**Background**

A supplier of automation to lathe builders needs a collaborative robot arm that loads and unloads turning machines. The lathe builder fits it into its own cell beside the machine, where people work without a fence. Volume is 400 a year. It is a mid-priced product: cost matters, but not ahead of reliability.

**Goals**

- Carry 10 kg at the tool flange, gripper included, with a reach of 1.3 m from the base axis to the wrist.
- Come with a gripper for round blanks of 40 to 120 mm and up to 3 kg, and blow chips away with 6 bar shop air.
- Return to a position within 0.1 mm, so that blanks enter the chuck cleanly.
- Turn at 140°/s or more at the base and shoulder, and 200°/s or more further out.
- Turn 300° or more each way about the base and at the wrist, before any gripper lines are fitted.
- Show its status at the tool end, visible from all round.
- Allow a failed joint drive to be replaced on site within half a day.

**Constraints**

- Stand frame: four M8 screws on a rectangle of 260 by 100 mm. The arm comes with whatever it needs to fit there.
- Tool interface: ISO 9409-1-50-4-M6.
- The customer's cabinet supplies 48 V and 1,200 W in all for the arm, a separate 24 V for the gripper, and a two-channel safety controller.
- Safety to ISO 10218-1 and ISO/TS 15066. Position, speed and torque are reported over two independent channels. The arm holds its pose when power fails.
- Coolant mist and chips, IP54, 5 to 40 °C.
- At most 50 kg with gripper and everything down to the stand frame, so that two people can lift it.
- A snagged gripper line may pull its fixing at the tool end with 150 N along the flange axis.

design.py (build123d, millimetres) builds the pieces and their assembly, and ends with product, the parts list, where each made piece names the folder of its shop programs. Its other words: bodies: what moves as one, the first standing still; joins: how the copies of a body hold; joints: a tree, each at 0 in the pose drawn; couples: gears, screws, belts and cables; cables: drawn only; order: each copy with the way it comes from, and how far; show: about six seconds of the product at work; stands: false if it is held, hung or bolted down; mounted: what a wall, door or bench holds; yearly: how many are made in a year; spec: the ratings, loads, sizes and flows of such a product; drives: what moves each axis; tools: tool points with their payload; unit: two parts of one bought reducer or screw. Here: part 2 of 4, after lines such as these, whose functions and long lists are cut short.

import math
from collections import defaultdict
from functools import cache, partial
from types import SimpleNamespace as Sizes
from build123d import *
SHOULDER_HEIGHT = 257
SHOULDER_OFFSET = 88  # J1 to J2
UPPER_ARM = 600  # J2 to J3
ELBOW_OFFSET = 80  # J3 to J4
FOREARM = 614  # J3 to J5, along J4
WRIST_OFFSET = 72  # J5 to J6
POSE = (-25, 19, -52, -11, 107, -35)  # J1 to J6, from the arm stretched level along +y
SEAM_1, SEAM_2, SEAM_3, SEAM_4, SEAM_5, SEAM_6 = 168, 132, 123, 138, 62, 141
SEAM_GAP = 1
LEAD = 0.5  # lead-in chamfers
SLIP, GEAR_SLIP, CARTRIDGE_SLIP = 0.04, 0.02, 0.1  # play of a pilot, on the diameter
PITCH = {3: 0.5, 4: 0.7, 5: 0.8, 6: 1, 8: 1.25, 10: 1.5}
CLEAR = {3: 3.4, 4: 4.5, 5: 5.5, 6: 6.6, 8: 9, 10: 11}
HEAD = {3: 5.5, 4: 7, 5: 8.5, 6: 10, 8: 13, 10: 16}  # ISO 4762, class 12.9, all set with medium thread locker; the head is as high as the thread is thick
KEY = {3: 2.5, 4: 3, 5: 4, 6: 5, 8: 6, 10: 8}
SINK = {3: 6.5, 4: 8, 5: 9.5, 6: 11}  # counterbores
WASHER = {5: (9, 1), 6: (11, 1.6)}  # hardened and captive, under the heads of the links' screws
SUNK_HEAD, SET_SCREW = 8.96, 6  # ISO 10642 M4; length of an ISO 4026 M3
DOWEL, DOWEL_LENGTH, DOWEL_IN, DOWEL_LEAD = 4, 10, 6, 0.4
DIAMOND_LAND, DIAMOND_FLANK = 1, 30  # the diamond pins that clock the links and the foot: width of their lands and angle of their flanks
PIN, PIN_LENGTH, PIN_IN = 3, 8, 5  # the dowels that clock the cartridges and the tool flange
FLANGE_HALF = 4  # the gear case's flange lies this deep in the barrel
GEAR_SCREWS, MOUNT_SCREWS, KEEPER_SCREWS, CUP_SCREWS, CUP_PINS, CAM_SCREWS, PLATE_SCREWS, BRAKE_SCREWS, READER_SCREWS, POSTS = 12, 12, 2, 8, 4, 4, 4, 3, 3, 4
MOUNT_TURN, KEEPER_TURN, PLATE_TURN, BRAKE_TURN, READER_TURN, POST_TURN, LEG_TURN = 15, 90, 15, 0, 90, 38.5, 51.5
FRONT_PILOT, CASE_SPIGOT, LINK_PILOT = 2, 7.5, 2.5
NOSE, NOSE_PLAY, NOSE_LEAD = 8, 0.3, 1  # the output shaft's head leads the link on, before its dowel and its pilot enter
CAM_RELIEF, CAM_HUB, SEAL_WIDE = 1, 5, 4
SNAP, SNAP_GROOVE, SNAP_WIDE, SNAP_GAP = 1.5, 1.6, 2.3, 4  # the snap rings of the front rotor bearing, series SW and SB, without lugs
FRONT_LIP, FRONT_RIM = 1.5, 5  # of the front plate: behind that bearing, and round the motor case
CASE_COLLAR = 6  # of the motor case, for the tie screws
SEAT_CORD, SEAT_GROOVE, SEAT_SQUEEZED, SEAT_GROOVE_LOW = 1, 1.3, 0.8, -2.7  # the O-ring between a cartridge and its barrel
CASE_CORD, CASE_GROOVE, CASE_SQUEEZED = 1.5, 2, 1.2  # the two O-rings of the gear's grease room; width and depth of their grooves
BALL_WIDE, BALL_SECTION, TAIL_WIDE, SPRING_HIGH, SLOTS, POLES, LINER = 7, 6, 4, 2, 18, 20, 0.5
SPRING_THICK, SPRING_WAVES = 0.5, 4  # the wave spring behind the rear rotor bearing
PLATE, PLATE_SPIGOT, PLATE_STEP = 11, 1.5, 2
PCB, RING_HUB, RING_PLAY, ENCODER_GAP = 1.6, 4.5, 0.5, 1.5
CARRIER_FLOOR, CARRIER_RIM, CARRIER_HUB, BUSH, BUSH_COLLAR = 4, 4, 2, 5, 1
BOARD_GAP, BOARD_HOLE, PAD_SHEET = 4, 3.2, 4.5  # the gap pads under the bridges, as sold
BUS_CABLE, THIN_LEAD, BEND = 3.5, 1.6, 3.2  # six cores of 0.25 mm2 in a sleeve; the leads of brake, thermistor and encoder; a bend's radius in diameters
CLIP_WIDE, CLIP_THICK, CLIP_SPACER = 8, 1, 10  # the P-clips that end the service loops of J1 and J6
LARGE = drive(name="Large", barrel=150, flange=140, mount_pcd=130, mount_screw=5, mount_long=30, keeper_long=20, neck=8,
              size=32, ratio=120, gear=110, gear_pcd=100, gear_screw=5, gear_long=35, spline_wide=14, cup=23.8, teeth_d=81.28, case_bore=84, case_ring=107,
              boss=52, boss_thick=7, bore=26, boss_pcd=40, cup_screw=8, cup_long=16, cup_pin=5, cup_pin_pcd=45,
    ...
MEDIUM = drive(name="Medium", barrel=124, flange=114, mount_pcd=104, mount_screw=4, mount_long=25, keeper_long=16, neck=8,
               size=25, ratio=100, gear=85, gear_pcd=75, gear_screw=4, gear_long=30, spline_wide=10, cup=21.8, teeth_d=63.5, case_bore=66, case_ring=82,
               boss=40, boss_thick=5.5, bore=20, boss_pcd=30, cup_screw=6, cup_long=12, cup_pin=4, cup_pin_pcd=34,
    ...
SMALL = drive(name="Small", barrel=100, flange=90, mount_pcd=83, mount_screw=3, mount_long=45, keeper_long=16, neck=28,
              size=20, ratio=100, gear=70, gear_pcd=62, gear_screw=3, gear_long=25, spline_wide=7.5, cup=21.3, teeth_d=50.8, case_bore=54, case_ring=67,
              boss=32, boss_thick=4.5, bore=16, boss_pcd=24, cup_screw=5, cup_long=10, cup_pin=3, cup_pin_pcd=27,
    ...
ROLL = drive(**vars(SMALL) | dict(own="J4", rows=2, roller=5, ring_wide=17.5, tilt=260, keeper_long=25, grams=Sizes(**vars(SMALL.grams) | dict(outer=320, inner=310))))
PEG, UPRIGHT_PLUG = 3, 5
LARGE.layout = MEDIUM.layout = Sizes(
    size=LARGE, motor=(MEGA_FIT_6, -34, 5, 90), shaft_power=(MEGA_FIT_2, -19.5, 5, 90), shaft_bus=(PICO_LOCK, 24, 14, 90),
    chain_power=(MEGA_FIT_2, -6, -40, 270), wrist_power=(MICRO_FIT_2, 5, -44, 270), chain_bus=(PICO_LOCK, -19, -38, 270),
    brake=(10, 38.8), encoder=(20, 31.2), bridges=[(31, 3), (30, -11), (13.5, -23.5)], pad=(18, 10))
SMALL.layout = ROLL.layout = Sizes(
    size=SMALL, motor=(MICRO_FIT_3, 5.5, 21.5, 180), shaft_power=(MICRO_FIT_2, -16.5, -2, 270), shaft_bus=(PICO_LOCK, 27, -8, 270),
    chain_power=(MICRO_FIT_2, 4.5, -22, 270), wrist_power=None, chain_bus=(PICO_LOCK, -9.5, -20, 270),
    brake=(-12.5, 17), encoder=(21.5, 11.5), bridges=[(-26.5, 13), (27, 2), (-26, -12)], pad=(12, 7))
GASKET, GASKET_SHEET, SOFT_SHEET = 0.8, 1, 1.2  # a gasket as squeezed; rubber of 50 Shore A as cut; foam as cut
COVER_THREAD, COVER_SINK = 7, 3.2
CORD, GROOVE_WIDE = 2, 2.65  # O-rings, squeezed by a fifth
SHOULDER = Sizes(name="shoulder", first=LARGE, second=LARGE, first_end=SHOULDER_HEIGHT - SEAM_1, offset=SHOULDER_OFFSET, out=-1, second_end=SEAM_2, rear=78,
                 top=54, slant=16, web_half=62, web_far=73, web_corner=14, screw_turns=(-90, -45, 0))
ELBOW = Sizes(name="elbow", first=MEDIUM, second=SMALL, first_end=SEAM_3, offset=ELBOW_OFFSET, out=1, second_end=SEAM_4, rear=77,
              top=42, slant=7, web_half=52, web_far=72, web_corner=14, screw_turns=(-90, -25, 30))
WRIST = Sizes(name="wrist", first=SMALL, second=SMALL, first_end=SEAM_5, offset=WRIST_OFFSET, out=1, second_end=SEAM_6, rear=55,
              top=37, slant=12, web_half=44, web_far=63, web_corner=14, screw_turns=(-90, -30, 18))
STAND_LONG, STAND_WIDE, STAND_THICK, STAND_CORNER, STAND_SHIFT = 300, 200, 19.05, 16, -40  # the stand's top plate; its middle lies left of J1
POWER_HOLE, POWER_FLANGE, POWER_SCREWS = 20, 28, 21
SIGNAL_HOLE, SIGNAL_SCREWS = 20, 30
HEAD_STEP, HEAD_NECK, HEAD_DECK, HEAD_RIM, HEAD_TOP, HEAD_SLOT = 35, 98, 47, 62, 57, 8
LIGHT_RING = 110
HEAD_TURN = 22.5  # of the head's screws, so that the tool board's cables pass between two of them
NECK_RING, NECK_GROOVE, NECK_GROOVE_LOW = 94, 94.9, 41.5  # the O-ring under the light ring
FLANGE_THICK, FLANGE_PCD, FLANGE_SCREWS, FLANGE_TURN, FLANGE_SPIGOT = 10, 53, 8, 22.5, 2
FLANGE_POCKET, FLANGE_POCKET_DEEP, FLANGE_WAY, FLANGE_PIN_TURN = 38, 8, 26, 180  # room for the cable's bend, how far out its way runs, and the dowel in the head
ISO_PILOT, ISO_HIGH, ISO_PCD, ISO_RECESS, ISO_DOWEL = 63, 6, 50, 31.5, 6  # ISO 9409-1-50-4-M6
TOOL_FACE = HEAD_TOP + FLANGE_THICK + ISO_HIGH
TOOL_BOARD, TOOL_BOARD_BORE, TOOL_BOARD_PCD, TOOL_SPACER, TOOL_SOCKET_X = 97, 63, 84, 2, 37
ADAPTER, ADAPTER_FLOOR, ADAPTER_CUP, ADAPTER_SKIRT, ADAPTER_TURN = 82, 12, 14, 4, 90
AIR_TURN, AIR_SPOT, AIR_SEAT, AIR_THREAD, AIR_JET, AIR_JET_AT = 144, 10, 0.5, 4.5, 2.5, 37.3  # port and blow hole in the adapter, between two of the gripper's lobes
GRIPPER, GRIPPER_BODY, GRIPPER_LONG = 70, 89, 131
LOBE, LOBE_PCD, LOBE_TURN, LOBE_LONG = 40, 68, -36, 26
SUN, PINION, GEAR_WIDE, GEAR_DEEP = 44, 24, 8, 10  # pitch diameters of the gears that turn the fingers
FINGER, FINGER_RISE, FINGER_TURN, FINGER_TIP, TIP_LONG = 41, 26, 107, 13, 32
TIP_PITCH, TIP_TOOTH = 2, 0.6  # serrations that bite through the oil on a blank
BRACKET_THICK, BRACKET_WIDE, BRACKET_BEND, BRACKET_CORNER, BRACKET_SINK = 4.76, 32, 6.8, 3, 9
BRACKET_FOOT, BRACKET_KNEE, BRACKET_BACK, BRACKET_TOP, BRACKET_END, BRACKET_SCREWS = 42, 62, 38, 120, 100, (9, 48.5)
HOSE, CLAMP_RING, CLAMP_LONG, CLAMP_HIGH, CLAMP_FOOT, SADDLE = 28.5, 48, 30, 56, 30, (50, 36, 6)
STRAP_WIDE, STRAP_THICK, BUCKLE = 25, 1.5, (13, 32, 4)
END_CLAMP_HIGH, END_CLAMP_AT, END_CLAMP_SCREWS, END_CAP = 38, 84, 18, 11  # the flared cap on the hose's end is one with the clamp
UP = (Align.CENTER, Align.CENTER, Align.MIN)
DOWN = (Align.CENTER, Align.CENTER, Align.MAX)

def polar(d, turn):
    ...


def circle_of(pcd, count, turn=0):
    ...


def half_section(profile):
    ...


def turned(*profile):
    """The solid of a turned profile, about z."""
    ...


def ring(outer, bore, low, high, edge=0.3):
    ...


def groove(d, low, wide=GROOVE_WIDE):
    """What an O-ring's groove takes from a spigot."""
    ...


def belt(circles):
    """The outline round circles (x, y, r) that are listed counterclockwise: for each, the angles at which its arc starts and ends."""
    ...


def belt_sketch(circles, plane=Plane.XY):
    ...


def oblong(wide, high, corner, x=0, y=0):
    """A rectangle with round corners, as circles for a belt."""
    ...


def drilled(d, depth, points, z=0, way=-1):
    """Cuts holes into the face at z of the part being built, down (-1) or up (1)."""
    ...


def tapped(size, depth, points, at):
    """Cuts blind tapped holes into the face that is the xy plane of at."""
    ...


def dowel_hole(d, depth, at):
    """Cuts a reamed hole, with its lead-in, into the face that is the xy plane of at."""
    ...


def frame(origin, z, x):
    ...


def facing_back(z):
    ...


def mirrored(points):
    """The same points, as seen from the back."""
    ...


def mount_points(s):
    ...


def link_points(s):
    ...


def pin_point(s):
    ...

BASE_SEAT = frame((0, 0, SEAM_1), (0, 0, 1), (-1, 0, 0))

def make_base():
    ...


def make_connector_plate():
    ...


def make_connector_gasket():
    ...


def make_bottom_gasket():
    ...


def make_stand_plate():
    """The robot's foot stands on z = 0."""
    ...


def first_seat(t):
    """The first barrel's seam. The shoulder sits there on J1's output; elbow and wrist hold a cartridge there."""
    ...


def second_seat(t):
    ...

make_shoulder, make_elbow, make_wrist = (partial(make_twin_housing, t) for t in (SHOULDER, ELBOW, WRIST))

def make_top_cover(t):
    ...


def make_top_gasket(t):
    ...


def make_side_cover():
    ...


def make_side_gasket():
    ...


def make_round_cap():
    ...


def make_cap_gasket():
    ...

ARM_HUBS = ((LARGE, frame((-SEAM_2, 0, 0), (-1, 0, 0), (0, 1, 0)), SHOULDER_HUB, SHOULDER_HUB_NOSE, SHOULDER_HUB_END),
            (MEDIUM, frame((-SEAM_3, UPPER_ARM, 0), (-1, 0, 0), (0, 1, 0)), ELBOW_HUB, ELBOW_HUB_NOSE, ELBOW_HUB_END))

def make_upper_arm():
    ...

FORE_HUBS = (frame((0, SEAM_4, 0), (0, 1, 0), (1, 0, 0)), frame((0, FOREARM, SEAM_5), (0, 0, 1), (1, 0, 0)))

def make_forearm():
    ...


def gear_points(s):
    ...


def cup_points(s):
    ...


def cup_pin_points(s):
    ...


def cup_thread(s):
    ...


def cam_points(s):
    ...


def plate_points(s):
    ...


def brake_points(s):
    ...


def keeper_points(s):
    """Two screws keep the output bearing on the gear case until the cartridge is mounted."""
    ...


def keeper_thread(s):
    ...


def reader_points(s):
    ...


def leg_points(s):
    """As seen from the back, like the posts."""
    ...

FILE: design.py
def post_points(s):
    return circle_of(s.post_pcd, POSTS, POST_TURN)


def lead_slot(s, r, low, high, side=-1):
    """Cuts the notch for the motor's leads, whose round end has its centre at r."""
    with BuildSketch(Plane.XY.offset(low)) as slot:
        with Locations((0, side * (r + 20))):
            SlotCenterToCenter(40, s.lead_slot, rotation=90)
    extrude(slot.sketch, high - low, mode=Mode.SUBTRACT)


def gear_case_profile(s):
    pilot, front, flange, end = s.gear + GEAR_SLIP, s.front_pilot + GEAR_SLIP, s.flange - CARTRIDGE_SLIP, s.spline_back - CASE_SPIGOT + 0.5
    return [(s.case_bore, s.gear_front, 0.3), (s.gear, s.gear_front), (s.gear, s.deck - FRONT_PILOT), (front, s.deck - FRONT_PILOT), (front, s.deck, 0.3), (flange, s.deck, LEAD),
            (flange, -FLANGE_HALF, LEAD), (s.case, -FLANGE_HALF), (s.case, end, 0.3), (pilot, end, 0.8), (pilot, s.spline_front), (s.case_bore, s.spline_front, 0.3)]


def make_gear_case(s):
    """The cartridge's flange and the wall of the grease room. One bore centres both the circular spline and the front plate; the seam's seal runs on its hard-anodised rim."""
    with BuildPart() as case:
        revolve(half_section(gear_case_profile(s)), Axis.Z)
        add(groove(s.flange - 2 * SEAT_SQUEEZED, SEAT_GROOVE_LOW, SEAT_GROOVE), mode=Mode.SUBTRACT)
        drilled(s.gear_screw, s.gear_front - s.spline_front, gear_points(s), s.gear_front)
        drilled(CLEAR[s.mount_screw], s.deck + FLANGE_HALF, mount_points(s), s.deck)
        tapped(3, keeper_thread(s), keeper_points(s), Pos(0, 0, s.deck))
        dowel_hole(PIN + 0.02, PIN_IN, facing_back(-FLANGE_HALF) * Pos(*pin_point(s)))
    return case.part


def front_plate_profile(s):
    seat, lip, pilot, step, back = s.ball_od + 0.02, s.ball_od - 3.6, s.motor_case + SLIP, s.spline_back - CASE_SPIGOT, s.wall_back - FRONT_RIM
    return [(seat, s.seal_front, LEAD), (s.case_bore, s.seal_front), (s.case_bore, s.spline_back), (s.gear, s.spline_back, LEAD), (s.gear, step), (s.front_plate, step),
            (s.front_plate, back, LEAD), (pilot, back, 0.3), (pilot, s.wall_back), (lip, s.wall_back, 0.3), (lip, s.ball_back), (seat, s.ball_back)]


def make_front_plate(s):
    """Holds the lip seal, and the front rotor bearing between its lip and a snap ring. Its screws are driven from behind, so the wave generator enters the gear last.
    Their holes lie inside its O-ring, so their heads are bedded in anaerobic flange sealant, which keeps the gear's oil from motor and brake."""
    with BuildPart() as plate:
        revolve(half_section(front_plate_profile(s)), Axis.Z)
        add(groove(s.gear - 2 * CASE_SQUEEZED, s.case_groove, CASE_GROOVE), mode=Mode.SUBTRACT)
        drilled(s.snap_bore, SNAP_GROOVE, [(0, 0)], s.ball_front, 1)
        drilled(CLEAR[s.gear_screw], s.spline_back - s.gear_heads, gear_points(s), s.spline_back)
        drilled(SINK[s.gear_screw], s.gear_heads - s.wall_back + FRONT_RIM, gear_points(s), s.gear_heads)
        tapped(3, s.plate_thread, mirrored(plate_points(s)), facing_back(s.wall_back - FRONT_RIM))
    return plate.part


def motor_case_profile(s):
    bond, ledge, collar = s.stator + 0.05, s.stator - 2.4, s.case_back + CASE_COLLAR
    return [(ledge, s.wall_back, 0.3), (s.motor_case, s.wall_back, LEAD), (s.motor_case, collar), (s.plate, collar, 0.3), (s.plate, s.case_back, 0.3),
            (bond, s.case_back, LEAD), (bond, s.stack_front), (ledge, s.stack_front)]


def make_motor_case(s):
    """The stator's jacket. Four tie screws pass its collar, which keys it, and clamp it between the front and the rear plate."""
    with BuildPart() as case:
        revolve(half_section(motor_case_profile(s)), Axis.Z)
        drilled(CLEAR[3], CASE_COLLAR, plate_points(s), s.case_back, 1)
    return case.part


def rear_plate_profile(s):
    top, seat, floor, pilot = s.case_back + PLATE_SPIGOT, s.ball_od + 0.02, s.case_back - BALL_WIDE - SPRING_HIGH, s.carrier_bore - SLIP
    return [(s.plate_bore, floor), (seat, floor), (seat, s.case_back, LEAD), (s.stator - 2.4, s.case_back), (s.stator - 2.4, top), (s.stator, top, 0.3), (s.stator, s.case_back),
            (s.plate, s.case_back, 0.3), (s.plate, s.rim_back, LEAD), (pilot, s.rim_back), (pilot, s.plate_back, 0.3), (s.plate_bore, s.plate_back, 0.3)]


def make_rear_plate(s):
    """Carries the rear rotor bearing on its wave spring, the brake and the board carrier."""
    with BuildPart() as plate:
        revolve(half_section(rear_plate_profile(s)), Axis.Z)
        drilled(CLEAR[3], PLATE, plate_points(s), s.case_back)
        drilled(3, PLATE, brake_points(s), s.case_back)
        tapped(3, 6, leg_points(s), facing_back(s.rim_back))
        lead_slot(s, s.plate_notch, s.plate_back, s.case_back + PLATE_SPIGOT)
    return plate.part


def carrier_profile(s):
    seat, relief, hub, nose, step = s.tail_od + 0.02, s.tail_od - 2, s.tail_od + 4, s.bush + 3.5, s.carrier_back - CARRIER_HUB
    return [(s.bush, s.carrier_back - 0.5), (relief, s.carrier_back - 0.5), (relief, s.carrier_back), (seat, s.carrier_back), (seat, s.floor, 0.3), (s.carrier_bore, s.floor),
            (s.carrier_bore, s.rim_back, 0.3), (s.carrier, s.rim_back, 0.3), (s.carrier, s.carrier_back, LEAD), (hub, s.carrier_back), (hub, step), (nose, step),
            (nose, s.bush_back), (s.bush, s.bush_back, 0.3)]


def make_board_carrier(s):
    """Stands on four legs over the brake. It holds the output shaft's tail bearing and the encoder's reader on one axis, anchors the cables, and leads the bridge's heat to the cases."""
    with BuildPart() as carrier:
        revolve(half_section(carrier_profile(s)), Axis.Z)
        with Locations([Pos(0, 0, s.floor + CARRIER_RIM) * Rot(0, 0, turn) for turn in (0, 90)]):
            Box(s.carrier + 2, s.window, s.rim_back - s.floor, align=UP, mode=Mode.SUBTRACT)
        drilled(CLEAR[3], s.rim_back - s.carrier_back, mirrored(leg_points(s)), s.rim_back)
        drilled(3, CARRIER_FLOOR, reader_points(s), s.floor)
        tapped(3, COVER_THREAD + 1, post_points(s), facing_back(s.carrier_back))
        lead_slot(s, s.lead_r - 1, s.carrier_back, s.floor + CARRIER_RIM)
    return carrier.part


def rotor_shaft_profile(s):
    seat, collar, bond, stop = s.shaft + 0.015, s.shaft + 3, s.rotor_bore - 0.03, s.stack_front - s.stack  # bearing seats m5
    rise = [(collar, s.ball_back), (collar, s.stack_front + 1), (bond, s.stack_front + 1, LEAD)] if bond > collar else [(bond, s.ball_back, 0.3)]
    narrow, wide, mouth = s.tube + 1, s.ring_seat - 3.5, s.inner_seal_front - s.inner_seal_wide - 1
    return [(narrow, s.shaft_front, LEAD), (seat, s.shaft_front, LEAD), (seat, s.ball_back), *rise, (bond, stop), (s.rotor_bore + 3, stop, 0.3), (s.rotor_bore + 3, stop - 2, 0.3),
            (collar, stop - 2), (collar, s.case_back), (seat, s.case_back), (seat, s.plate_back), (s.brake_seat - SLIP, s.plate_back - 1),
            (s.brake_seat - SLIP, s.brake_back, LEAD), (s.ring_seat - 0.02, s.brake_back), (s.ring_seat - 0.02, s.shaft_back, 0.3), (wide, s.shaft_back, 0.3),
            (wide, mouth - max((wide - s.tail_od) / 2, 1)), (s.tail_od, mouth), (s.tail_od, s.inner_seal_front), (narrow, s.inner_seal_front)]


def make_rotor_shaft(s):
    """The front bearing lies between its collar and a snap ring. One lip seal runs on its outside; another sits in its bore and runs on the output shaft."""
    with BuildPart() as shaft:
        revolve(half_section(rotor_shaft_profile(s)), Axis.Z)
        add(groove(s.snap_shaft, s.ball_front, SNAP_GROOVE), mode=Mode.SUBTRACT)
        tapped(3, 6, cam_points(s), Pos(0, 0, s.shaft_front))
        with Locations([(0, side * (s.brake_flats / 2 + 2), s.plate_back - 1) for side in (-1, 1)]):
            Box(s.shaft, 4, s.brake_wide + 1, align=DOWN, mode=Mode.SUBTRACT)  # flats that drive the brake disc
    return shaft.part


def output_shaft_profile(s):
    top, nose, pilot_end, tube = s.out + NOSE, s.link_bore - NOSE_PLAY, s.neck - s.boss_thick, s.tube - 0.01  # the tail bearing floats on h6
    return [(s.bush, top, 0.3), (nose, top, NOSE_LEAD), (nose, s.out), (s.bore + 0.03, s.out), (s.bore + 0.03, s.neck + 1), (s.bore - 0.01, s.neck + 0.5),
            (s.bore - 0.01, pilot_end + LEAD), (tube, pilot_end), (tube, s.carrier_back, LEAD), (s.cable_bore, s.carrier_back, 0.3), (s.cable_bore, top - BUSH), (s.bush, top - BUSH)]


def make_output_shaft(s):
    """Turns with the link: it leads the link on, centres the flexspline, shields the cables from the rotor and carries the output encoder's ring beside its tail bearing."""
    with BuildPart() as shaft:
        revolve(half_section(output_shaft_profile(s)), Axis.Z)
    return shaft.part


def make_bore_liner(s):
    """Keeps the twisting cables off the steel."""
    with BuildPart() as liner:
        add(ring(s.cable_bore - 0.04, s.cable_bore - 2 * LINER, s.carrier_back, s.out + NOSE - BUSH - 0.5, 0.1))
    return liner.part


def bush_holes(s):
    """Place and diameter of the two power wires and the bus cable."""
    return [*[(-2, side * (s.power_wire / 2 + 0.4), s.power_wire) for side in (1, -1)], (2.4, 0, BUS_CABLE)]


def make_cable_bush(s):
    """Its seat squeezes it shut on the cables, which keeps their twist off the plugs. Each shaft has one; at its other end they run free."""
    with BuildPart() as bush:  # without its slits
        add(turned((0, -BUSH + 0.2), (s.bush + 0.4, -BUSH + 0.2, LEAD), (s.bush + 0.4, 0), (s.bush + 2.5, 0), (s.bush + 2.5, BUSH_COLLAR), (0, BUSH_COLLAR)))
        for x, y, d in bush_holes(s):
            with Locations((x, y)):
                Hole(d / 2)
    return bush.part


def make_cable_guide(s):
    """The cables turn and slide in it."""
    bore = s.cable_bore - 2 * LINER
    with BuildPart() as guide:
        add(turned((bore, -BUSH + 0.2), (s.bush + 0.08, -BUSH + 0.2, LEAD), (s.bush + 0.08, 0), (s.bush + 2.5, 0), (s.bush + 2.5, BUSH_COLLAR), (bore, BUSH_COLLAR)))
        fillet(guide.edges().group_by(Axis.Z)[-1].sort_by(SortBy.RADIUS)[0], 1.5)
    return guide.part


def clip_eye(bundle):
    """The middle of a P-clip's loop, from its screw; the cables run along y."""
    return -(bundle + CLIP_WIDE) / 2 - CLIP_THICK, 0, bundle / 2 + CLIP_THICK


def make_cable_clip(bundle, screw):
    x, _, z = clip_eye(bundle)
    with BuildPart() as clip:  # its two tabs are one
        with BuildSketch(Plane.XZ):
            Polygon((x, 0), (CLIP_WIDE / 2, 0), (CLIP_WIDE / 2, 2 * CLIP_THICK), (x, 2 * CLIP_THICK), align=None)
            with Locations((x, z)):
                Circle(z)
                Circle(bundle / 2, mode=Mode.SUBTRACT)
        extrude(amount=CLIP_WIDE / 2, both=True)
        fillet(clip.edges().filter_by(Axis.Z).group_by(Axis.X)[-1], 3)
        Hole(CLEAR[screw] / 2)
    return clip.part


def mouth(socket):
    """On the board's face, with x out of the socket."""
    _, x, y, faces = socket
    return Pos(x, y, PCB) * Rot(0, 0, faces)


def make_drive_board(s):
    """Its power parts and sockets face away from the motor. The large one serves J1 to J3, the small one J4 to J6."""
    b = s.layout
    with BuildPart() as board:
        Cylinder(s.board / 2, PCB, align=UP)
        Hole(s.board_bore / 2)
        drilled(BOARD_HOLE, PCB, post_points(s), PCB)
        lead_slot(s, s.lead_r, 0, PCB, side=1)
        with Locations([mouth(socket) * Pos(-behind, aside) for socket in (b.motor, b.shaft_power, b.chain_power, b.wrist_power) if socket for behind, aside in socket[0].pegs]):
            Cylinder(PEG / 2, PCB, align=DOWN, mode=Mode.SUBTRACT)
    return board.part


# ================================================================ drive cartridge, bought pieces
def roller_rows(s):
    """Their circle, a row's half height and the rows' places, from the back on."""
    h = s.roller * 0.707
    return s.race, h, [(s.deck + s.ring_top) / 2 + (k - (s.rows - 1) / 2) * (2 * h + 1) for k in range(s.rows)]


def make_output_bearing_outer_ring(s):
    """As large as the flange: the mounting screws go through it, straight into the barrel."""
    d, h, rows = roller_rows(s)
    races = [corner for z in reversed(rows) for corner in ((d + 1, z + h), (d + 1 + 2 * h, z), (d + 1, z - h))]
    spigot, groove_out, groove_floor = s.deck - FRONT_PILOT + 0.3, s.front_groove + 2 * CASE_GROOVE, s.deck + CASE_SQUEEZED
    with BuildPart() as outer:
        add(turned((d + 1, spigot), (s.front_pilot, spigot, 0.3), (s.front_pilot, s.deck), (s.front_groove, s.deck), (s.front_groove, groove_floor), (groove_out, groove_floor),
                   (groove_out, s.deck), (s.flange, s.deck, LEAD), (s.flange, s.ring_top, LEAD), (d + 1, s.ring_top), *races))
        drilled(CLEAR[s.mount_screw], s.ring_wide, mount_points(s), s.ring_top)
        drilled(CLEAR[3], s.ring_wide, keeper_points(s), s.ring_top)
    return outer.part


def make_output_bearing_inner_ring(s):
    """The output flange: a hub, and a dished rim that reaches round the flexspline."""
    d, h, rows = roller_rows(s)  # a row of rollers is one ridge, and the lip seal is left out
    rollers = [corner for z in rows for corner in ((d, z - h), (d + 0.5, z - h), (d + 0.5 + 2 * h, z), (d + 0.5, z + h), (d, z + h))]
    rim, low, web = d - 2 * h - 3, s.deck + 0.3, s.neck + 1
    with BuildPart() as inner:
        add(turned((s.bore, s.neck, 0.3), (s.boss + 2, s.neck), (s.boss + 2, web), (rim, web), (rim, low), (d, low), *rollers,
                   (d, s.ring_top), (s.inner, s.ring_top), (s.inner, s.out, LEAD), (s.bore, s.out, LEAD)))
        drilled(s.link_screw, s.link_thread, link_points(s), s.out)
        drilled(DOWEL - 0.02, DOWEL_IN, [polar(s.link_pcd, s.dowel_turn)], s.out)
        drilled(s.cup_screw, cup_thread(s), cup_points(s), s.neck, 1)
        drilled(s.cup_pin - 0.02, s.cup_pin, cup_pin_points(s), s.neck, 1)
    return inner.part


def make_circular_spline(s):
    with BuildPart() as spline:
        add(ring(s.gear, 1.002 * s.teeth_d, s.spline_back, s.spline_front, LEAD))  # its fine teeth and the flexspline's are smooth faces
        drilled(CLEAR[s.gear_screw], s.spline_wide, gear_points(s), s.spline_front)
    return spline.part

def make_flexspline(s):
    """Its screws carry 450, 185 and 108 N m by friction. With the four pins, reamed together with the output ring and kept in by the screws' heads, it is 980, 440 and 220."""
    d, t = 0.993 * s.teeth_d, 0.012 * s.teeth_d
    with BuildPart() as cup:
        add(turned((s.bore, s.neck, 0.3), (s.boss, s.neck), (s.boss, s.neck - t / 2), (d - t, s.neck - t / 2, 3 * t), (d - t, s.spline_front + t), (d, s.spline_front), (d, s.spline_back),
                   (d - 3 * t, s.spline_back), (d - 3 * t, s.neck - 1.5 * t, 2.5 * t), (s.boss, s.neck - 1.5 * t), (s.boss, s.neck - s.boss_thick), (s.bore, s.neck - s.boss_thick)))
        drilled(CLEAR[s.cup_screw], s.boss_thick, cup_points(s), s.neck)
        drilled(s.cup_pin - 0.02, s.boss_thick, cup_pin_points(s), s.neck)
    return cup.part


def make_wave_generator(s):
    low, high, hub = s.spline_back + 0.3, s.spline_front - 0.3, s.shaft_front + CAM_HUB
    ball, race = 0.07 * s.teeth_d, 0.82 * s.teeth_d  # round, without its ellipse of a few tenths
    with BuildPart() as cam:
        add(turned((s.bore, s.shaft_front), (s.shaft + 0.025, s.shaft_front), (s.shaft + 0.025, low), (0.95 * s.teeth_d, low, 0.3), (0.95 * s.teeth_d, high, 0.3),
                   (race + 0.8 * ball, high), (race + 0.8 * ball, (low + high) / 2), (race - 0.8 * ball, (low + high) / 2), (race - 0.8 * ball, high),
                   (0.68 * s.teeth_d, high), (0.68 * s.teeth_d, hub), (s.bore, hub)))
        with Locations([(x, y, (low + high) / 2) for x, y in circle_of(race, 23)]):
            Sphere(ball / 2)
        drilled(CLEAR[3], CAM_HUB, cam_points(s), hub)
    return cam.part


def coil_sides(s, play):
    """What lies in the stator's slots."""
    with BuildPart() as sides:
        with Locations((0, 0, s.stack_front)):
            with PolarLocations((s.stator + s.stator_bore) / 4 - 1, SLOTS):
                Box((s.stator - s.stator_bore) / 2 - 5 + play, s.stator / 14 + play, s.stack, align=DOWN)
    return sides.part


def make_stator(s):
    with BuildPart() as stack:
        add(ring(s.stator, s.stator_bore, s.stack_front - s.stack, s.stack_front))
        add(coil_sides(s, 0.2), mode=Mode.SUBTRACT)
    return stack.part


def make_winding(s):
    with BuildPart() as winding:
        add(coil_sides(s, 0))
        for z in (s.stack_front, s.stack_front - s.stack - s.winding):
            add(ring(s.stator - 4.4, s.stator_bore + 0.6, z, z + s.winding, 1))
    return winding.part


def make_magnet_ring(s):
    with BuildPart() as magnets:
        add(ring(s.stator_bore - 1.2, s.rotor_bore, s.stack_front - s.stack, s.stack_front))
        with Locations((0, 0, s.stack_front)):
            with PolarLocations(s.stator_bore / 2 - 0.6, POLES):
                Box(3, 0.8, s.stack, align=DOWN, mode=Mode.SUBTRACT)  # gaps between the poles
    return magnets.part


def make_ball_outer_ring(bore, outer, wide):
    section = (outer - bore) / 2
    with BuildPart() as race:
        add(ring(outer, outer - 0.7 * section, 0, wide, 0.2))
        with Locations((0, 0, wide / 2)):
            Torus((bore + section) / 2, 0.26 * section, mode=Mode.SUBTRACT)
    return race.part


def make_ball_inner_ring(bore, outer, wide):
    section = (outer - bore) / 2
    with BuildPart() as race:  # the balls are one ring in their groove
        add(ring(bore + 0.7 * section, bore, 0, wide, 0.2))
        with Locations((0, 0, wide / 2)):
            Torus((bore + section) / 2, section / 4)
    return race.part


def make_lip_seal(shaft, outer, wide, front, relief=0):
    """Its lip and its open side face what it holds back, at front. relief: its back clears a snap ring on the shaft."""
    back = front - wide
    web, rim = back + relief, [(outer - 4, back), (outer - 4, back + relief)] if relief else []
    with BuildPart() as seal:
        add(turned((outer + 0.04, front, 0.3), (outer + 0.04, back, 0.3), *rim, (shaft + 1, web), (shaft - 0.2, front - 1), (shaft + 1, front - 0.3), (shaft + 2.2, front - 0.3),
                   (shaft + 2.8, web + 1), (outer - 2.2, web + 1), (outer - 2.2, front)))
    return seal.part


def make_snap_ring(bore):
    with BuildPart() as snap:
        Cylinder(bore / 2 + SNAP_WIDE, SNAP, align=UP)
        Hole(bore / 2)
        with Locations((bore / 2, 0)):
            Box(4 * SNAP_WIDE, SNAP_GAP, SNAP, align=UP, mode=Mode.SUBTRACT)
    return snap.part


def make_wave_spring(s):
    """Narrow, so that it bears on the thin bearing's outer ring alone."""
    wave = (SPRING_HIGH - SPRING_THICK) / 2
    rims = [Edge.make_spline([(*polar(d, turn), wave + wave * math.cos(math.radians(SPRING_WAVES * turn))) for turn in range(0, 360, 9)], periodic=True) for d in (s.spring_bore, s.spring)]
    with BuildPart() as spring:
        extrude(Face.make_surface_from_curves(*rims), amount=SPRING_THICK, dir=(0, 0, 1))
    return spring.part


def make_brake_body(s):
    """Coil housing, armature and end plate; the springs inside press the armature on the disc."""
    bore, gap = s.brake_seat + 5, s.brake_back + 1.8
    with BuildPart() as body:
        add(turned((bore, s.plate_back), (s.brake, s.plate_back, 0.3), (s.brake, gap + 3.4), (s.brake - 1, gap + 3.4), (s.brake - 1, gap + 1.4), (bore, gap + 1.4)))
        add(ring(s.brake, bore, s.brake_back, gap))
        with Locations([(x, y, gap) for x, y in brake_points(s)]):
            Cylinder(2.75, 1.4, align=UP)
        drilled(CLEAR[3], s.brake_wide, brake_points(s), s.plate_back)
    return body.part


def make_brake_disc(s):
    """Drawn released: it runs free between armature and end plate, which spacers hold apart."""
    hub, lining, low = s.brake_seat + 4, s.brake - 18, s.brake_back + 2
    with BuildPart() as disc:
        add(turned((s.brake_seat, s.plate_back - 1.5, 0.3), (hub, s.plate_back - 1.5), (hub, low + 1), (lining, low + 1), (lining, low), (hub, low), (hub, s.brake_back), (s.brake_seat, s.brake_back)))
        with Locations([(0, side * (s.brake_flats / 2 + 0.65), s.brake_back) for side in (-1, 1)]):
            Box(2 * math.sqrt(s.brake_seat * 1.1), 1.2, s.brake_wide - 1.5, align=UP)
    return disc.part


def set_screw_seat(d, low):
    """Where the set screw of a ring's hub, which starts at low, bears on the diameter d."""
    return frame((-d / 2, 0, low + RING_HUB / 2), (-1, 0, 0), (0, 1, 0))


def make_motor_encoder_ring(s):
    """Both rings slide on their shafts. A gauge on the rear plate's rim, where the carrier will stand, sets their air gap, and a set screw locks each."""
    sleeve, front = s.motor_ring - 7, s.shaft_back + RING_HUB
    with BuildPart() as track:
        add(turned((s.ring_seat, front, 0.3), (s.motor_ring, front, 0.3), (s.motor_ring, s.ring_back), (sleeve, s.ring_back), (sleeve, s.shaft_back), (s.ring_seat, s.shaft_back)))
        for d, low in ((3, s.shaft_back), (CLEAR[3], s.ring_back)):  # its own thread, and the way to the other ring's
            with Locations(set_screw_seat(0, low)):
                Cylinder(d / 2, s.motor_ring, align=UP, mode=Mode.SUBTRACT)
    return track.part


def make_output_encoder_ring(s):
    with BuildPart() as track:
        add(ring(s.output_ring, s.tube, s.ring_back, s.ring_back + RING_HUB))
        with Locations(set_screw_seat(0, s.ring_back)):
            Cylinder(1.5, s.output_ring, align=UP, mode=Mode.SUBTRACT)
    return track.part


def make_encoder_reader(s):
    """The carrier's bore centres it. Its two channels share no part: each has its own sensors, supply and lead."""
    with BuildPart() as reader:
        add(ring(s.carrier_bore - 0.1, s.tail_od - 2, s.floor, s.reader_front, 0.1))
        drilled(BOARD_HOLE, PCB, reader_points(s), s.reader_front)
        for track in (s.motor_ring, s.output_ring):
            with Locations((0, 0, s.reader_front)):
                with PolarLocations(track / 2 - 2, 4, 15):
                    Box(3.5, 5, 1, align=UP)  # a channel's two opposite sensors over each ring cancel its run-out
    return reader.part


def make_gap_pad(s):
    with BuildPart() as pad:
        Box(*s.layout.pad, PAD_SHEET, align=DOWN)
    return pad.part


# ================================================================ tool end
def flange_points():
    return circle_of(FLANGE_PCD, FLANGE_SCREWS, FLANGE_TURN)


def iso_points():
    return circle_of(ISO_PCD, 4, 45)


def tool_board_points():
    return circle_of(TOOL_BOARD_PCD, 3, 60)


def bracket_points():
    return [(i * BRACKET_SCREWS[0], BRACKET_SCREWS[1]) for i in (-1, 1)]


HEAD_SCREW_POINTS, HEAD_DOWEL_POINT = circle_of(SMALL.link_pcd, SMALL.link_screws, HEAD_TURN), polar(SMALL.link_pcd, HEAD_TURN + SMALL.dowel_turn)
ISO_DOWEL_POINT, FLANGE_PIN_POINT = polar(ISO_PCD, 90), polar(FLANGE_PCD, FLANGE_PIN_TURN)
FLANGE_SINK, FLANGE_SINK_DEEP, ADAPTER_SINK_DEEP = 7.5, 6.5, 6.2
ISO_THREAD, BRACKET_THREAD, END_CLAMP_THREAD = 10, 6.3, 12
FLANGE_CEILING = HEAD_TOP - FLANGE_SPIGOT + FLANGE_POCKET_DEEP
HEAD_PROFILE = [(SMALL.link_bore, SMALL.web_back, 0.3), (SMALL.spot, SMALL.web_back), (SMALL.spot, HEAD_TOP, LEAD), (HEAD_RIM, HEAD_TOP, LEAD), (HEAD_RIM, HEAD_DECK), (HEAD_NECK, HEAD_DECK, LEAD),
                (HEAD_NECK, HEAD_STEP), (SMALL.barrel, HEAD_STEP), (SMALL.barrel, SEAM_GAP, LEAD), (SMALL.seam_seal, SEAM_GAP, LEAD), (SMALL.seam_seal, SEAM_GAP + SEAL_WIDE),
                (SMALL.recess, SEAM_GAP + SEAL_WIDE), (SMALL.recess, SMALL.out - LINK_PILOT),
                (SMALL.inner + SLIP, SMALL.out - LINK_PILOT, LEAD), (SMALL.inner + SLIP, SMALL.out), (SMALL.link_bore, SMALL.out, LEAD)]
FLANGE_PROFILE = [(0, TOOL_FACE - ISO_HIGH), (ISO_RECESS, TOOL_FACE - ISO_HIGH), (ISO_RECESS, TOOL_FACE, LEAD), (ISO_PILOT, TOOL_FACE, LEAD), (ISO_PILOT, TOOL_FACE - ISO_HIGH),
                  (LIGHT_RING, TOOL_FACE - ISO_HIGH, 1), (LIGHT_RING, HEAD_TOP, 0.3), (SMALL.spot - SLIP, HEAD_TOP), (SMALL.spot - SLIP, HEAD_TOP - FLANGE_SPIGOT, LEAD),
                  (FLANGE_POCKET, HEAD_TOP - FLANGE_SPIGOT, LEAD), (FLANGE_POCKET, FLANGE_CEILING), (0, FLANGE_CEILING)]
LIGHT_RING_PROFILE = [(HEAD_NECK + 0.1, HEAD_TOP - GASKET, 0.3), (LIGHT_RING, HEAD_TOP - GASKET, 0.3), (LIGHT_RING, HEAD_STEP, 2), (HEAD_NECK + 0.1, HEAD_STEP, 0.3)]
ADAPTER_PROFILE = [(ISO_RECESS, ADAPTER_FLOOR, LEAD), (GRIPPER + SLIP, ADAPTER_FLOOR), (GRIPPER + SLIP, ADAPTER_FLOOR + ADAPTER_CUP, LEAD), (ADAPTER, ADAPTER_FLOOR + ADAPTER_CUP, 1),
                   (ADAPTER, -ADAPTER_SKIRT, 1), (ISO_PILOT + SLIP, -ADAPTER_SKIRT, LEAD), (ISO_PILOT + SLIP, 0), (ISO_RECESS, 0, LEAD)]
GRIPPER_SCREWS = [Rot(0, 0, ADAPTER_TURN + turn) * frame((ADAPTER / 2, 0, ADAPTER_FLOOR + ADAPTER_CUP / 2), (1, 0, 0), (0, 1, 0)) for turn in (0, 120, 240)]
AIR_PORT = Rot(0, 0, AIR_TURN) * frame((ADAPTER / 2 - AIR_SEAT, 0, ADAPTER_FLOOR / 2), (1, 0, 0), (0, 1, 0))
AIR_JET_POINT, AIR_JET_DEEP = polar(2 * AIR_JET_AT, AIR_TURN), ADAPTER_CUP + ADAPTER_FLOOR / 2


def make_tool_head():
    """Sits on J6's output like a link; the tool board lies on its deck, inside the light ring."""
    s = SMALL
    with BuildPart() as head:
        revolve(half_section(HEAD_PROFILE), Axis.Z)
        add(groove(NECK_GROOVE, NECK_GROOVE_LOW), mode=Mode.SUBTRACT)
        drilled(CLEAR[s.link_screw], s.web, HEAD_SCREW_POINTS, s.web_back)
        dowel_hole(DOWEL + 0.02, s.web, Pos(*HEAD_DOWEL_POINT) * facing_back(s.out))
        drilled(PIN - 0.02, PIN_IN, [FLANGE_PIN_POINT], HEAD_TOP)
        drilled(3, HEAD_DECK - s.out + LINK_PILOT, tool_board_points(), HEAD_DECK)
        tapped(4, 9, flange_points(), Pos(0, 0, HEAD_TOP))
        with Locations((HEAD_RIM / 2, 0, HEAD_TOP)):
            Box(HEAD_RIM / 2, HEAD_SLOT, HEAD_TOP - s.web_back, align=DOWN, mode=Mode.SUBTRACT)  # way for the tool board's cable
    return head.part


def make_tool_flange():
    """Its face is ISO 9409-1-50-4-M6."""
    with BuildPart() as flange:
        revolve(half_section(FLANGE_PROFILE), Axis.Z)
        with BuildSketch(Plane.XY.offset(FLANGE_CEILING)):
            SlotCenterPoint((FLANGE_WAY / 2, 0), (FLANGE_WAY, 0), HEAD_SLOT)
        extrude(amount=-FLANGE_POCKET_DEEP, mode=Mode.SUBTRACT)
        drilled(CLEAR[4], TOOL_FACE - HEAD_TOP, flange_points(), TOOL_FACE)
        drilled(FLANGE_SINK, FLANGE_SINK_DEEP, flange_points(), TOOL_FACE)
        tapped(6, ISO_THREAD, iso_points(), Pos(0, 0, TOOL_FACE))
        drilled(ISO_DOWEL - 0.02, 6, [ISO_DOWEL_POINT], TOOL_FACE)
        dowel_hole(PIN + 0.02, PIN_IN, Pos(*FLANGE_PIN_POINT) * facing_back(HEAD_TOP))
        tapped(4, BRACKET_THREAD, bracket_points(), Pos(0, 0, HEAD_TOP + FLANGE_THICK))
    return flange.part


def make_light_ring():
    with BuildPart() as lens:
        revolve(half_section(LIGHT_RING_PROFILE), Axis.Z)
    return lens.part


def make_light_ring_gasket():
    """Closed-cell foam, which seals without a load on the acrylic."""
    with BuildPart() as gasket:
        Cylinder(LIGHT_RING / 2 - 0.5, SOFT_SHEET, align=UP)
        Hole(HEAD_NECK / 2)
    return gasket.part


def make_tool_board():
    with BuildPart() as board:
        Cylinder(TOOL_BOARD / 2, PCB, align=UP)
        Hole(TOOL_BOARD_BORE / 2)
        drilled(BOARD_HOLE, PCB, tool_board_points(), PCB)
    return board.part


def make_gripper_adapter():
    with BuildPart() as adapter:
        revolve(half_section(ADAPTER_PROFILE), Axis.Z)
        drilled(CLEAR[6], ADAPTER_FLOOR, iso_points(), ADAPTER_FLOOR)
        drilled(SINK[6], ADAPTER_SINK_DEEP, iso_points(), ADAPTER_FLOOR)
        drilled(ISO_DOWEL + 0.02, ADAPTER_FLOOR, [ISO_DOWEL_POINT], ADAPTER_FLOOR)
        with Locations(GRIPPER_SCREWS):
            Cylinder(CLEAR[5] / 2, 8, align=DOWN, mode=Mode.SUBTRACT)
        with Locations(AIR_PORT):
            Cylinder(AIR_SPOT / 2, 1, align=UP, mode=Mode.SUBTRACT)
        tapped(5, AIR_THREAD, [(0, 0)], AIR_PORT)
        drilled(AIR_JET, AIR_JET_DEEP, [AIR_JET_POINT], ADAPTER_FLOOR + ADAPTER_CUP)
    return adapter.part


def make_air_fitting():
    with BuildPart() as fitting:
        with BuildSketch():
            RegularPolygon(4, 6, major_radius=False)
        extrude(amount=5)
        add(turned((0, -3), (5, -3, 0.3), (5, 0), (7.8, 0), (7.8, 15, LEAD), (0, 15)))
        drilled(4, 12, [(0, 0)], 15)
        Hole(1.2)
    return fitting.part


FINGER_PIVOTS = [Rot(0, 0, LOBE_TURN + turn) * Pos(LOBE_PCD / 2, 0, GRIPPER_LONG) for turn in (0, 120, 240)]
GRIPPER_THREADS = [Pos(0, 0, -ADAPTER_FLOOR) * at * Pos(0, 0, (GRIPPER - ADAPTER) / 2) for at in GRIPPER_SCREWS]


def make_gripper_body():
    with BuildPart() as body:
        add(turned((0, 0), (GRIPPER, 0, LEAD), (GRIPPER, GRIPPER_LONG - 1, 2), (0, GRIPPER_LONG - 1)))
        with BuildPart(mode=Mode.PRIVATE) as lobe:
            add(turned((0, 0), (LOBE, 0), (LOBE, -LOBE_LONG), (0.1, GRIPPER_BODY - GRIPPER_LONG), (0, GRIPPER_BODY - GRIPPER_LONG)))
            fillet(lobe.edges().filter_by(GeomType.CIRCLE).filter_by(lambda e: e.radius > 1), 6)
        add([at * lobe.part for at in FINGER_PIVOTS])
        with Locations(FINGER_PIVOTS):
            Cylinder(5.03, GEAR_DEEP, align=DOWN, mode=Mode.SUBTRACT)
        drilled(PINION + 1, GEAR_WIDE + 0.4, circle_of(LOBE_PCD, 3, LOBE_TURN), GRIPPER_LONG - GEAR_DEEP + 0.2)
        drilled(SUN + 1, GEAR_WIDE + 0.4, [(0, 0)], GRIPPER_LONG - GEAR_DEEP + 0.2)
        drilled(10.06, GEAR_WIDE + 12, [(0, 0)], GRIPPER_LONG - GEAR_DEEP)
        with Locations(GRIPPER_THREADS):
            Cylinder(2.5, 10, align=DOWN, mode=Mode.SUBTRACT)
    return body.part


def make_gripper_gear():
    """On the output of the gripper's gear motor."""
    with BuildPart() as gear:  # this gear and the fingers' pinions have no teeth
        add(turned((0, 0), (SUN - 0.2, 0), (SUN - 0.2, -GEAR_WIDE), (10, -GEAR_WIDE), (10, -GEAR_WIDE - 11), (0, -GEAR_WIDE - 11)))
    return gear.part


def make_gripper_finger():
    low = -GEAR_DEEP - GEAR_WIDE
    with BuildPart() as finger:
        add(turned((0, low), (PINION - 0.2, low), (PINION - 0.2, -GEAR_DEEP), (10, -GEAR_DEEP), (10, 0.2), (18, 0.2), (18, 5, LEAD), (0, 5)))
        with BuildSketch(Plane.XZ):
            Polygon((3, 0.2), (9, 0.2), (FINGER - 5, FINGER_RISE - 5), (FINGER, FINGER_RISE - 5), (FINGER, FINGER_RISE - 1), (FINGER - 7, FINGER_RISE - 1), (3, 4), align=None)
        extrude(amount=5, both=True)
        with Locations((FINGER, 0, FINGER_RISE)):
            Cylinder(FINGER_TIP / 2, 6, align=DOWN)
    return finger.part


def make_fingertip():
    """Hardened. At a friction of 0.4 the three hold 77 N at the smallest grip and 88 as drawn. With a factor of 2 that is a blank of 3.9 kg, this gripper's limit; a level one is gripped within 40 of its centre of mass."""
    teeth = [corner for z in range(TIP_PITCH, TIP_LONG - TIP_PITCH, TIP_PITCH) for corner in ((FINGER_TIP, z), (FINGER_TIP - 2 * TIP_TOOTH, z + TIP_PITCH / 2))]
    with BuildPart() as tip:
        add(turned((0, 0), (FINGER_TIP, 0), *teeth, (FINGER_TIP, TIP_LONG - TIP_PITCH), (FINGER_TIP, TIP_LONG, 1), (0, TIP_LONG)))
    return tip.part


# ================================================================ dress hose fittings
BRACKET_SEAT = HEAD_TOP + FLANGE_THICK
# the face that lies toward the flange, as (y, z) corners
BRACKET_PATH = [(BRACKET_FOOT, BRACKET_SEAT), (BRACKET_KNEE, BRACKET_SEAT), (BRACKET_KNEE, BRACKET_BACK), (BRACKET_TOP, BRACKET_BACK), (BRACKET_TOP, BRACKET_END)]
END_CLAMP = frame((0, BRACKET_TOP, END_CLAMP_AT), (0, 1, 0), (-1, 0, 0))
END_CLAMP_POINTS = [(i * END_CLAMP_SCREWS / 2, 0) for i in (-1, 1)]


def make_hose_bracket():
    t, (foot, knee, back, top, end) = BRACKET_THICK, BRACKET_PATH
    other = [(foot[0], foot[1] + t), (knee[0] + t, knee[1] + t), (back[0] + t, back[1] + t), (top[0] - t, top[1] + t), (end[0] - t, end[1])]
    with BuildPart() as bracket:
        with BuildSketch(Plane.YZ) as side:
            Polygon(*reversed(BRACKET_PATH), *other, align=None)
            for corners, radius in (((knee, other[2], other[3]), BRACKET_BEND), ((other[1], back, top), BRACKET_BEND + t)):
                fillet([side.vertices().sort_by_distance((*corner, 0))[0] for corner in corners], radius)
        extrude(amount=BRACKET_WIDE / 2, both=True)
        fillet(bracket.edges().filter_by(Axis.Z).group_by(Axis.Y)[0] + bracket.edges().filter_by(Axis.Y).group_by(Axis.Z)[-1], BRACKET_CORNER)
        with Locations([(x, y, BRACKET_SEAT + t) for x, y in bracket_points()]):
            CounterSinkHole(CLEAR[4] / 2, BRACKET_SINK / 2, t, 90)  # the heads stay under the tool face
        with Locations([END_CLAMP * Pos(x, y) for x, y in END_CLAMP_POINTS]):
            Cylinder(CLEAR[4] / 2, t, align=DOWN, mode=Mode.SUBTRACT)
    return bracket.part


def clamp_axis(high):
    return frame((0, 0, high), (0, -1, 0), (1, 0, 0))


def hose_holder(high):
    """A ribbed ring round the hose, on a pedestal; the hose runs along y."""
    half, rib = CLAMP_LONG / 2, CLAMP_RING - 6
    ribs = [corner for z in (-half + 4, -half + 13, -half + 22) for corner in ((CLAMP_RING, z), (rib, z), (rib, z + 4), (CLAMP_RING, z + 4))]
    with BuildPart() as holder:
        Box(CLAMP_FOOT, CLAMP_LONG, high - HOSE / 2 - 2, align=UP)
        add(clamp_axis(high) * turned((HOSE + 0.5, -half, 1), (CLAMP_RING, -half, 1), *ribs, (CLAMP_RING, half, 1), (HOSE + 0.5, half, 1)))
    return holder.part


def make_strap_clamp():
    wide, long, thick = SADDLE
    with BuildPart() as clamp:
        Box(wide, long, thick, align=UP)
        fillet(clamp.edges().filter_by(Axis.Y).group_by(Axis.Z)[-1], 3)
        add(hose_holder(CLAMP_HIGH))
        with Locations([(0, side * CLAMP_LONG / 2, thick + 5) for side in (-1, 1)]):
            with GridLocations(CLAMP_FOOT / 2 - 1.5, 0, 2, 1):
                Box(CLAMP_FOOT / 2 - 4.5, 8, CLAMP_HIGH - CLAMP_RING / 2 - thick - 7, align=UP, mode=Mode.SUBTRACT)  # pockets between the pedestal's ribs
        with Locations((0, 0, thick)):
            Box(wide, STRAP_WIDE + 1, STRAP_THICK + 0.2, align=UP, mode=Mode.SUBTRACT)
    return clamp.part


def make_end_clamp():
    with BuildPart() as clamp:
        add(hose_holder(END_CLAMP_HIGH))
        add(clamp_axis(END_CLAMP_HIGH) * Pos(0, 0, -CLAMP_LONG / 2) * turned((HOSE + 0.5, 1), (HOSE + 8, 1), (HOSE + 8, 5 - END_CAP), (CLAMP_RING, 3 - END_CAP), (CLAMP_RING, -END_CAP, 1), (HOSE + 0.5, -END_CAP, 2)))
        drilled(4, END_CLAMP_THREAD, END_CLAMP_POINTS, 0, 1)
    return clamp.part


def make_clamp_latch():
    with BuildPart() as latch:
        revolve(half_section([(CLAMP_RING, -9), (CLAMP_RING + 11, -9, 1.5), (CLAMP_RING + 11, 9, 1.5), (CLAMP_RING, 9)]), Axis.Z, 36)
    return latch.part


def make_strap(wide, high, corner):
    """Drawn tight round a beam and over the saddle that stands on its upper face, z = 0."""
    def loop(grow):
        right_low, right_high, left_high, left_low = oblong(wide + 2 * grow, high + 2 * grow, corner + grow, 0, -high / 2)
        return [right_low, right_high, *[(i * (SADDLE[0] / 2 - 3), SADDLE[2] - 3, 3 + grow) for i in (1, -1)], left_high, left_low]

    with BuildPart() as strap:
        extrude(belt_sketch(loop(STRAP_THICK), Plane.XZ), STRAP_WIDE / 2, both=True)
        extrude(belt_sketch(loop(0), Plane.XZ), STRAP_WIDE / 2, both=True, mode=Mode.SUBTRACT)
        (x, z, r, _, leaves), (x2, z2, r2, *_) = belt(loop(STRAP_THICK))[1:3]
        with Locations(Pos((x + x2) / 2, 0, (z + z2) / 2) * Rot(0, 90 - leaves, 0) * Pos(0, 0, (r + r2) / 2 - 0.5)):
            Box(*BUCKLE, align=UP)
    return strap.part


# ================================================================ base connectors; z = 0 is the connector plate's face
SOCKET_FLANGE = 2.5
POWER_OUTLINE = oblong(POWER_FLANGE, POWER_FLANGE, 3)
SIGNAL_OUTLINE = [(0, -SIGNAL_SCREWS / 2, 5), *oblong(28, 28, 3)[:2], (0, SIGNAL_SCREWS / 2, 5), *oblong(28, 28, 3)[2:]]
POWER_SCREW_POINTS, SIGNAL_SCREW_POINTS = circle_of(POWER_SCREWS * math.sqrt(2), 4, 45), circle_of(SIGNAL_SCREWS, 2, 90)


def make_socket_gasket(outline, hole, points):
    with BuildPart() as gasket:
        extrude(belt_sketch(outline), GASKET_SHEET)
        Hole(hole / 2)
        drilled(CLEAR[3], GASKET_SHEET, points, GASKET_SHEET)
    return gasket.part


def make_power_socket():
    with BuildPart() as socket:
        extrude(belt_sketch(POWER_OUTLINE), SOCKET_FLANGE)
        add(turned((0, -16), (POWER_HOLE - 0.4, -16, LEAD), (POWER_HOLE - 0.4, 1), (22, 1), (22, 20, LEAD), (0, 20)))
        drilled(CLEAR[3], SOCKET_FLANGE, POWER_SCREW_POINTS, SOCKET_FLANGE)
    return socket.part


def make_power_plug():
    with BuildPart() as plug:
        add(turned((22, 8), (27, 8, 1), (27, 26, 1), (23, 26), (23, 38), (29, 38, 1), (29, 54, 1), (22, 54), (22, 60), (19, 60), (19, 72, 1), (0, 72), (0, 20), (22, 20)))
        for d, z, long, count in ((27, 10, 14, 24), (29, 38, 16, 8)):  # flutes of the coupling nut and of the gland
            with Locations((0, 0, z)):
                with PolarLocations(d / 2, count):
                    Box(1.2, 40 / count, long, align=UP, mode=Mode.SUBTRACT)
    return plug.part


def make_signal_socket():
    with BuildPart() as socket:
        extrude(belt_sketch(SIGNAL_OUTLINE), SOCKET_FLANGE)
        extrude(belt_sketch(oblong(24, 24, 3)), 20)
        drilled(CLEAR[3], SOCKET_FLANGE, SIGNAL_SCREW_POINTS, SOCKET_FLANGE)
        Cylinder(SIGNAL_HOLE / 2 - 0.5, 12, align=DOWN)
        with Locations((0, -2, 13)):
            Box(31, 18, 5)  # the latch's hinge
    return socket.part


def make_signal_plug():
    with BuildPart() as plug:
        extrude(belt_sketch(oblong(26, 26, 4), Plane.XY.offset(20)), 30)
        chamfer(plug.faces().sort_by(Axis.Z)[-1].edges(), 2)
        with BuildSketch(Plane.XY.offset(50)):
            RegularPolygon(9.5, 6, major_radius=False)
        extrude(amount=9)
        add(turned((0, 59), (17, 59), (17, 67, 3), (0, 67)))
        with Locations((0, 0, 26)):
            Box(33, 4, 4)  # pegs for the latch
        with BuildLine() as bail:  # the socket's wire latch, drawn shut on the hood
            side = [(16.6, 0, 13), (16.6, 0, 31), (16.6, -17, 37)]
            FilletPolyline(*side, *[(-x, y, z) for x, y, z in reversed(side)], radius=3)
        with BuildSketch(Plane(bail.line @ 0, z_dir=bail.line % 0)):
            Circle(0.9)
        sweep()
    return plug.part


# ================================================================ standard parts
def make_screw(size, length):
    """ISO 4762."""
    with BuildPart() as screw:
        add(turned((0, -length), (size, -length, 0.12 * size), (size, 0), (HEAD[size], 0), (HEAD[size], size, 0.09 * size), (0, size)))
        with BuildSketch(Plane.XY.offset(size)):
            RegularPolygon(KEY[size] / 2, 6, major_radius=False)
        extrude(amount=-0.55 * size, mode=Mode.SUBTRACT)
    return screw.part


def make_link_screw(size, length):
    """With its captive washer, whose underside is z = 0."""
    outer, thick = WASHER[size]
    with BuildPart() as screw:
        add(Pos(0, 0, thick) * make_screw(size, length))
        Cylinder(outer / 2, thick, align=UP)
    return screw.part


def key_socket(flats, z, depth):
    """Cuts the hexagon of a screw whose top lies at z."""
    with BuildSketch(Plane.XY.offset(z)) as hexagon:
        RegularPolygon(flats / 2, 6, major_radius=False)
    extrude(hexagon.sketch, -depth, mode=Mode.SUBTRACT)


def make_sunk_screw(length):
    """ISO 10642 M4; z = 0 is the top of its head."""
    with BuildPart() as screw:
        add(turned((0, -length), (4, -length, 0.5), (4, 2 - SUNK_HEAD / 2), (SUNK_HEAD, 0), (0, 0)))
        key_socket(2.5, 0, 1.5)
    return screw.part


def make_set_screw():
    """ISO 4026 M3; z = 0 is its top."""
    with BuildPart() as screw:
        add(turned((0, -SET_SCREW), (3, -SET_SCREW, LEAD), (3, 0, 0.3), (0, 0)))
        key_socket(1.5, 0, 2)
    return screw.part


def make_washer(outer, bore, thick):
    with BuildPart() as washer:
        Cylinder(outer / 2, thick, align=UP)
        Hole(bore / 2)
    return washer.part


def make_dowel(d, length):
    with BuildPart() as dowel:
        add(turned((0, 0), (d, 0, 0.4), (d, length, 0.4), (0, length)))
    return dowel.part


def make_diamond_pin(d, length):
    """Its free end bears along y alone, on two lands: it clocks a piece, and leaves the centring to a pilot or a round dowel."""
    flank = math.tan(math.radians(DIAMOND_FLANK))
    waist = (DIAMOND_LAND + flank * math.sqrt(d ** 2 - DIAMOND_LAND ** 2)) / 2
    with BuildPart() as pin:
        add(make_dowel(d, length))
        with BuildSketch(Plane.XY.offset(DOWEL_IN)):
            Circle(d)
            Polygon((waist, 0), (0, waist / flank), (-waist, 0), (0, -waist / flank), align=None, mode=Mode.SUBTRACT)
        extrude(amount=length - DOWEL_IN, mode=Mode.SUBTRACT)
    return pin.part


def make_o_ring(bore, thick=CORD):
    with BuildPart() as cord:
        Torus((bore + thick) / 2 + 0.2, thick / 2)
    return cord.part


# ================================================================ where the links stand
ON_BASE = Pos(0, 0, STAND_THICK)
ON_SHOULDER = ON_BASE * Rot(0, 0, POSE[0])
ON_UPPER_ARM = ON_SHOULDER * Pos(0, SHOULDER_OFFSET, SHOULDER_HEIGHT) * Rot(POSE[1], 0, 0)
ON_ELBOW = ON_UPPER_ARM * Pos(0, UPPER_ARM, 0) * Rot(POSE[2], 0, 0)
ON_FOREARM = ON_ELBOW * Pos(0, 0, ELBOW_OFFSET) * Rot(0, POSE[3], 0)
ON_WRIST = ON_FOREARM * Pos(0, FOREARM, 0) * Rot(0, 0, POSE[4])
ON_TOOL = ON_WRIST * Pos(WRIST_OFFSET, 0, 0) * Rot(0, POSE[5], 0) * frame((0, SEAM_6, 0), (0, 1, 0), (-1, 0, 0))
SHOULDER_AT = ON_SHOULDER * Pos(0, 0, SHOULDER_HEIGHT)
ELBOW_AT = ON_ELBOW * frame((0, 0, 0), (1, 0, 0), (0, 1, 0))
WRIST_AT = ON_WRIST * frame((0, 0, 0), (0, 0, -1), (0, 1, 0))

ON_GRIPPER = ON_TOOL * Pos(0, 0, TOOL_FACE + ADAPTER_FLOOR)

# Each axis: its cartridge, the body that houses it and the seat there, the body on its output and the seat there.
AXES = [Sizes(name=name, size=size, housing=housing, seat=seat, link=link, link_seat=link_seat, rotor=f"{name} rotor") for name, size, housing, seat, link, link_seat in (
    ("J1", LARGE, "base", ON_BASE * BASE_SEAT, "shoulder", SHOULDER_AT * first_seat(SHOULDER)),
    ("J2", LARGE, "shoulder", SHOULDER_AT * second_seat(SHOULDER), "upper arm", ON_UPPER_ARM * ARM_HUBS[0][1]),
    ("J3", MEDIUM, "elbow", ELBOW_AT * first_seat(ELBOW), "upper arm", ON_UPPER_ARM * ARM_HUBS[1][1]),
    ("J4", ROLL, "elbow", ELBOW_AT * second_seat(ELBOW), "forearm", ON_FOREARM * FORE_HUBS[0]),
    ("J5", SMALL, "wrist", WRIST_AT * first_seat(WRIST), "forearm", ON_FOREARM * FORE_HUBS[1]),
    ("J6", SMALL, "wrist", WRIST_AT * second_seat(WRIST), "tool", ON_TOOL * Rot(0, 0, HEAD_TURN)))]
J1, J2, J3, J4, J5, J6 = AXES


def point(at, x=0, y=0, z=0):
    return [round(v, 3) for v in (at * Pos(x, y, z)).position]


def heading(at, x=0, y=0, z=1):
    return [round(v, 6) for v in ((at * Pos(x, y, z)).position - at.position).normalized()]


# ================================================================ list of pieces
GREY, ORANGE = "#4a4744 paint", "#f2591f paint"
CAST = "aluminium A356"  # the foundry heat treats it to T6, which is no step of its own here
BAR, SHAFT, RUBBER = "aluminium 6061-T6", "alloy steel 42CrMo4", "rubber NBR"
PIECES, MAKERS = {}, {}


def made(name, maker, material, finish, folder=None, **more):
    MAKERS[name] = maker
    PIECES[name] = {"folder": folder or name.lower().replace(" ", "_"), "material": material, "finish": finish, **more}


def bought(name, maker, sold_as, material=None, finish=None, grams=None, **more):
    MAKERS[name] = maker
    PIECES[name] = {key: value for key, value in {"bought": sold_as, "material": material, "finish": finish, "grams": grams, **more}.items() if value is not None}


def threads(size, points, start, end, male=False, at=Pos()):
    return [{"male": male, "d": size, "pitch": PITCH[size], "from": point(at, x, y, start), "to": point(at, x, y, end)} for x, y in points]


made("Stand plate", make_stand_plate, BAR, "#26262a paint")
made("Base", make_base, CAST, GREY)
made("Shoulder housing", make_shoulder, CAST, GREY)
made("Upper arm", make_upper_arm, CAST, GREY)
made("Elbow housing", make_elbow, CAST, ORANGE)
made("Forearm", make_forearm, CAST, ORANGE)
made("Wrist housing", make_wrist, CAST, ORANGE)
for twin, paint in ((SHOULDER, GREY), (ELBOW, ORANGE), (WRIST, ORANGE)):
    made(f"{twin.name.title()} cover", partial(make_top_cover, twin), BAR, paint)
    made(f"{twin.name.title()} gasket", partial(make_top_gasket, twin), RUBBER, "black rubber")
made("Side cover", make_side_cover, BAR, GREY)
made("Side gasket", make_side_gasket, RUBBER, "black rubber")
made("Grey cap", make_round_cap, BAR, GREY, "round_cap")
made("Orange cap", make_round_cap, BAR, ORANGE, "round_cap")
made("Cap gasket", make_cap_gasket, RUBBER, "black rubber")
made("Connector plate", make_connector_plate, "aluminium 5052-H32", "black paint")
made("Connector gasket", make_connector_gasket, RUBBER, "black rubber")
made("Bottom gasket", make_bottom_gasket, RUBBER, "black rubber")
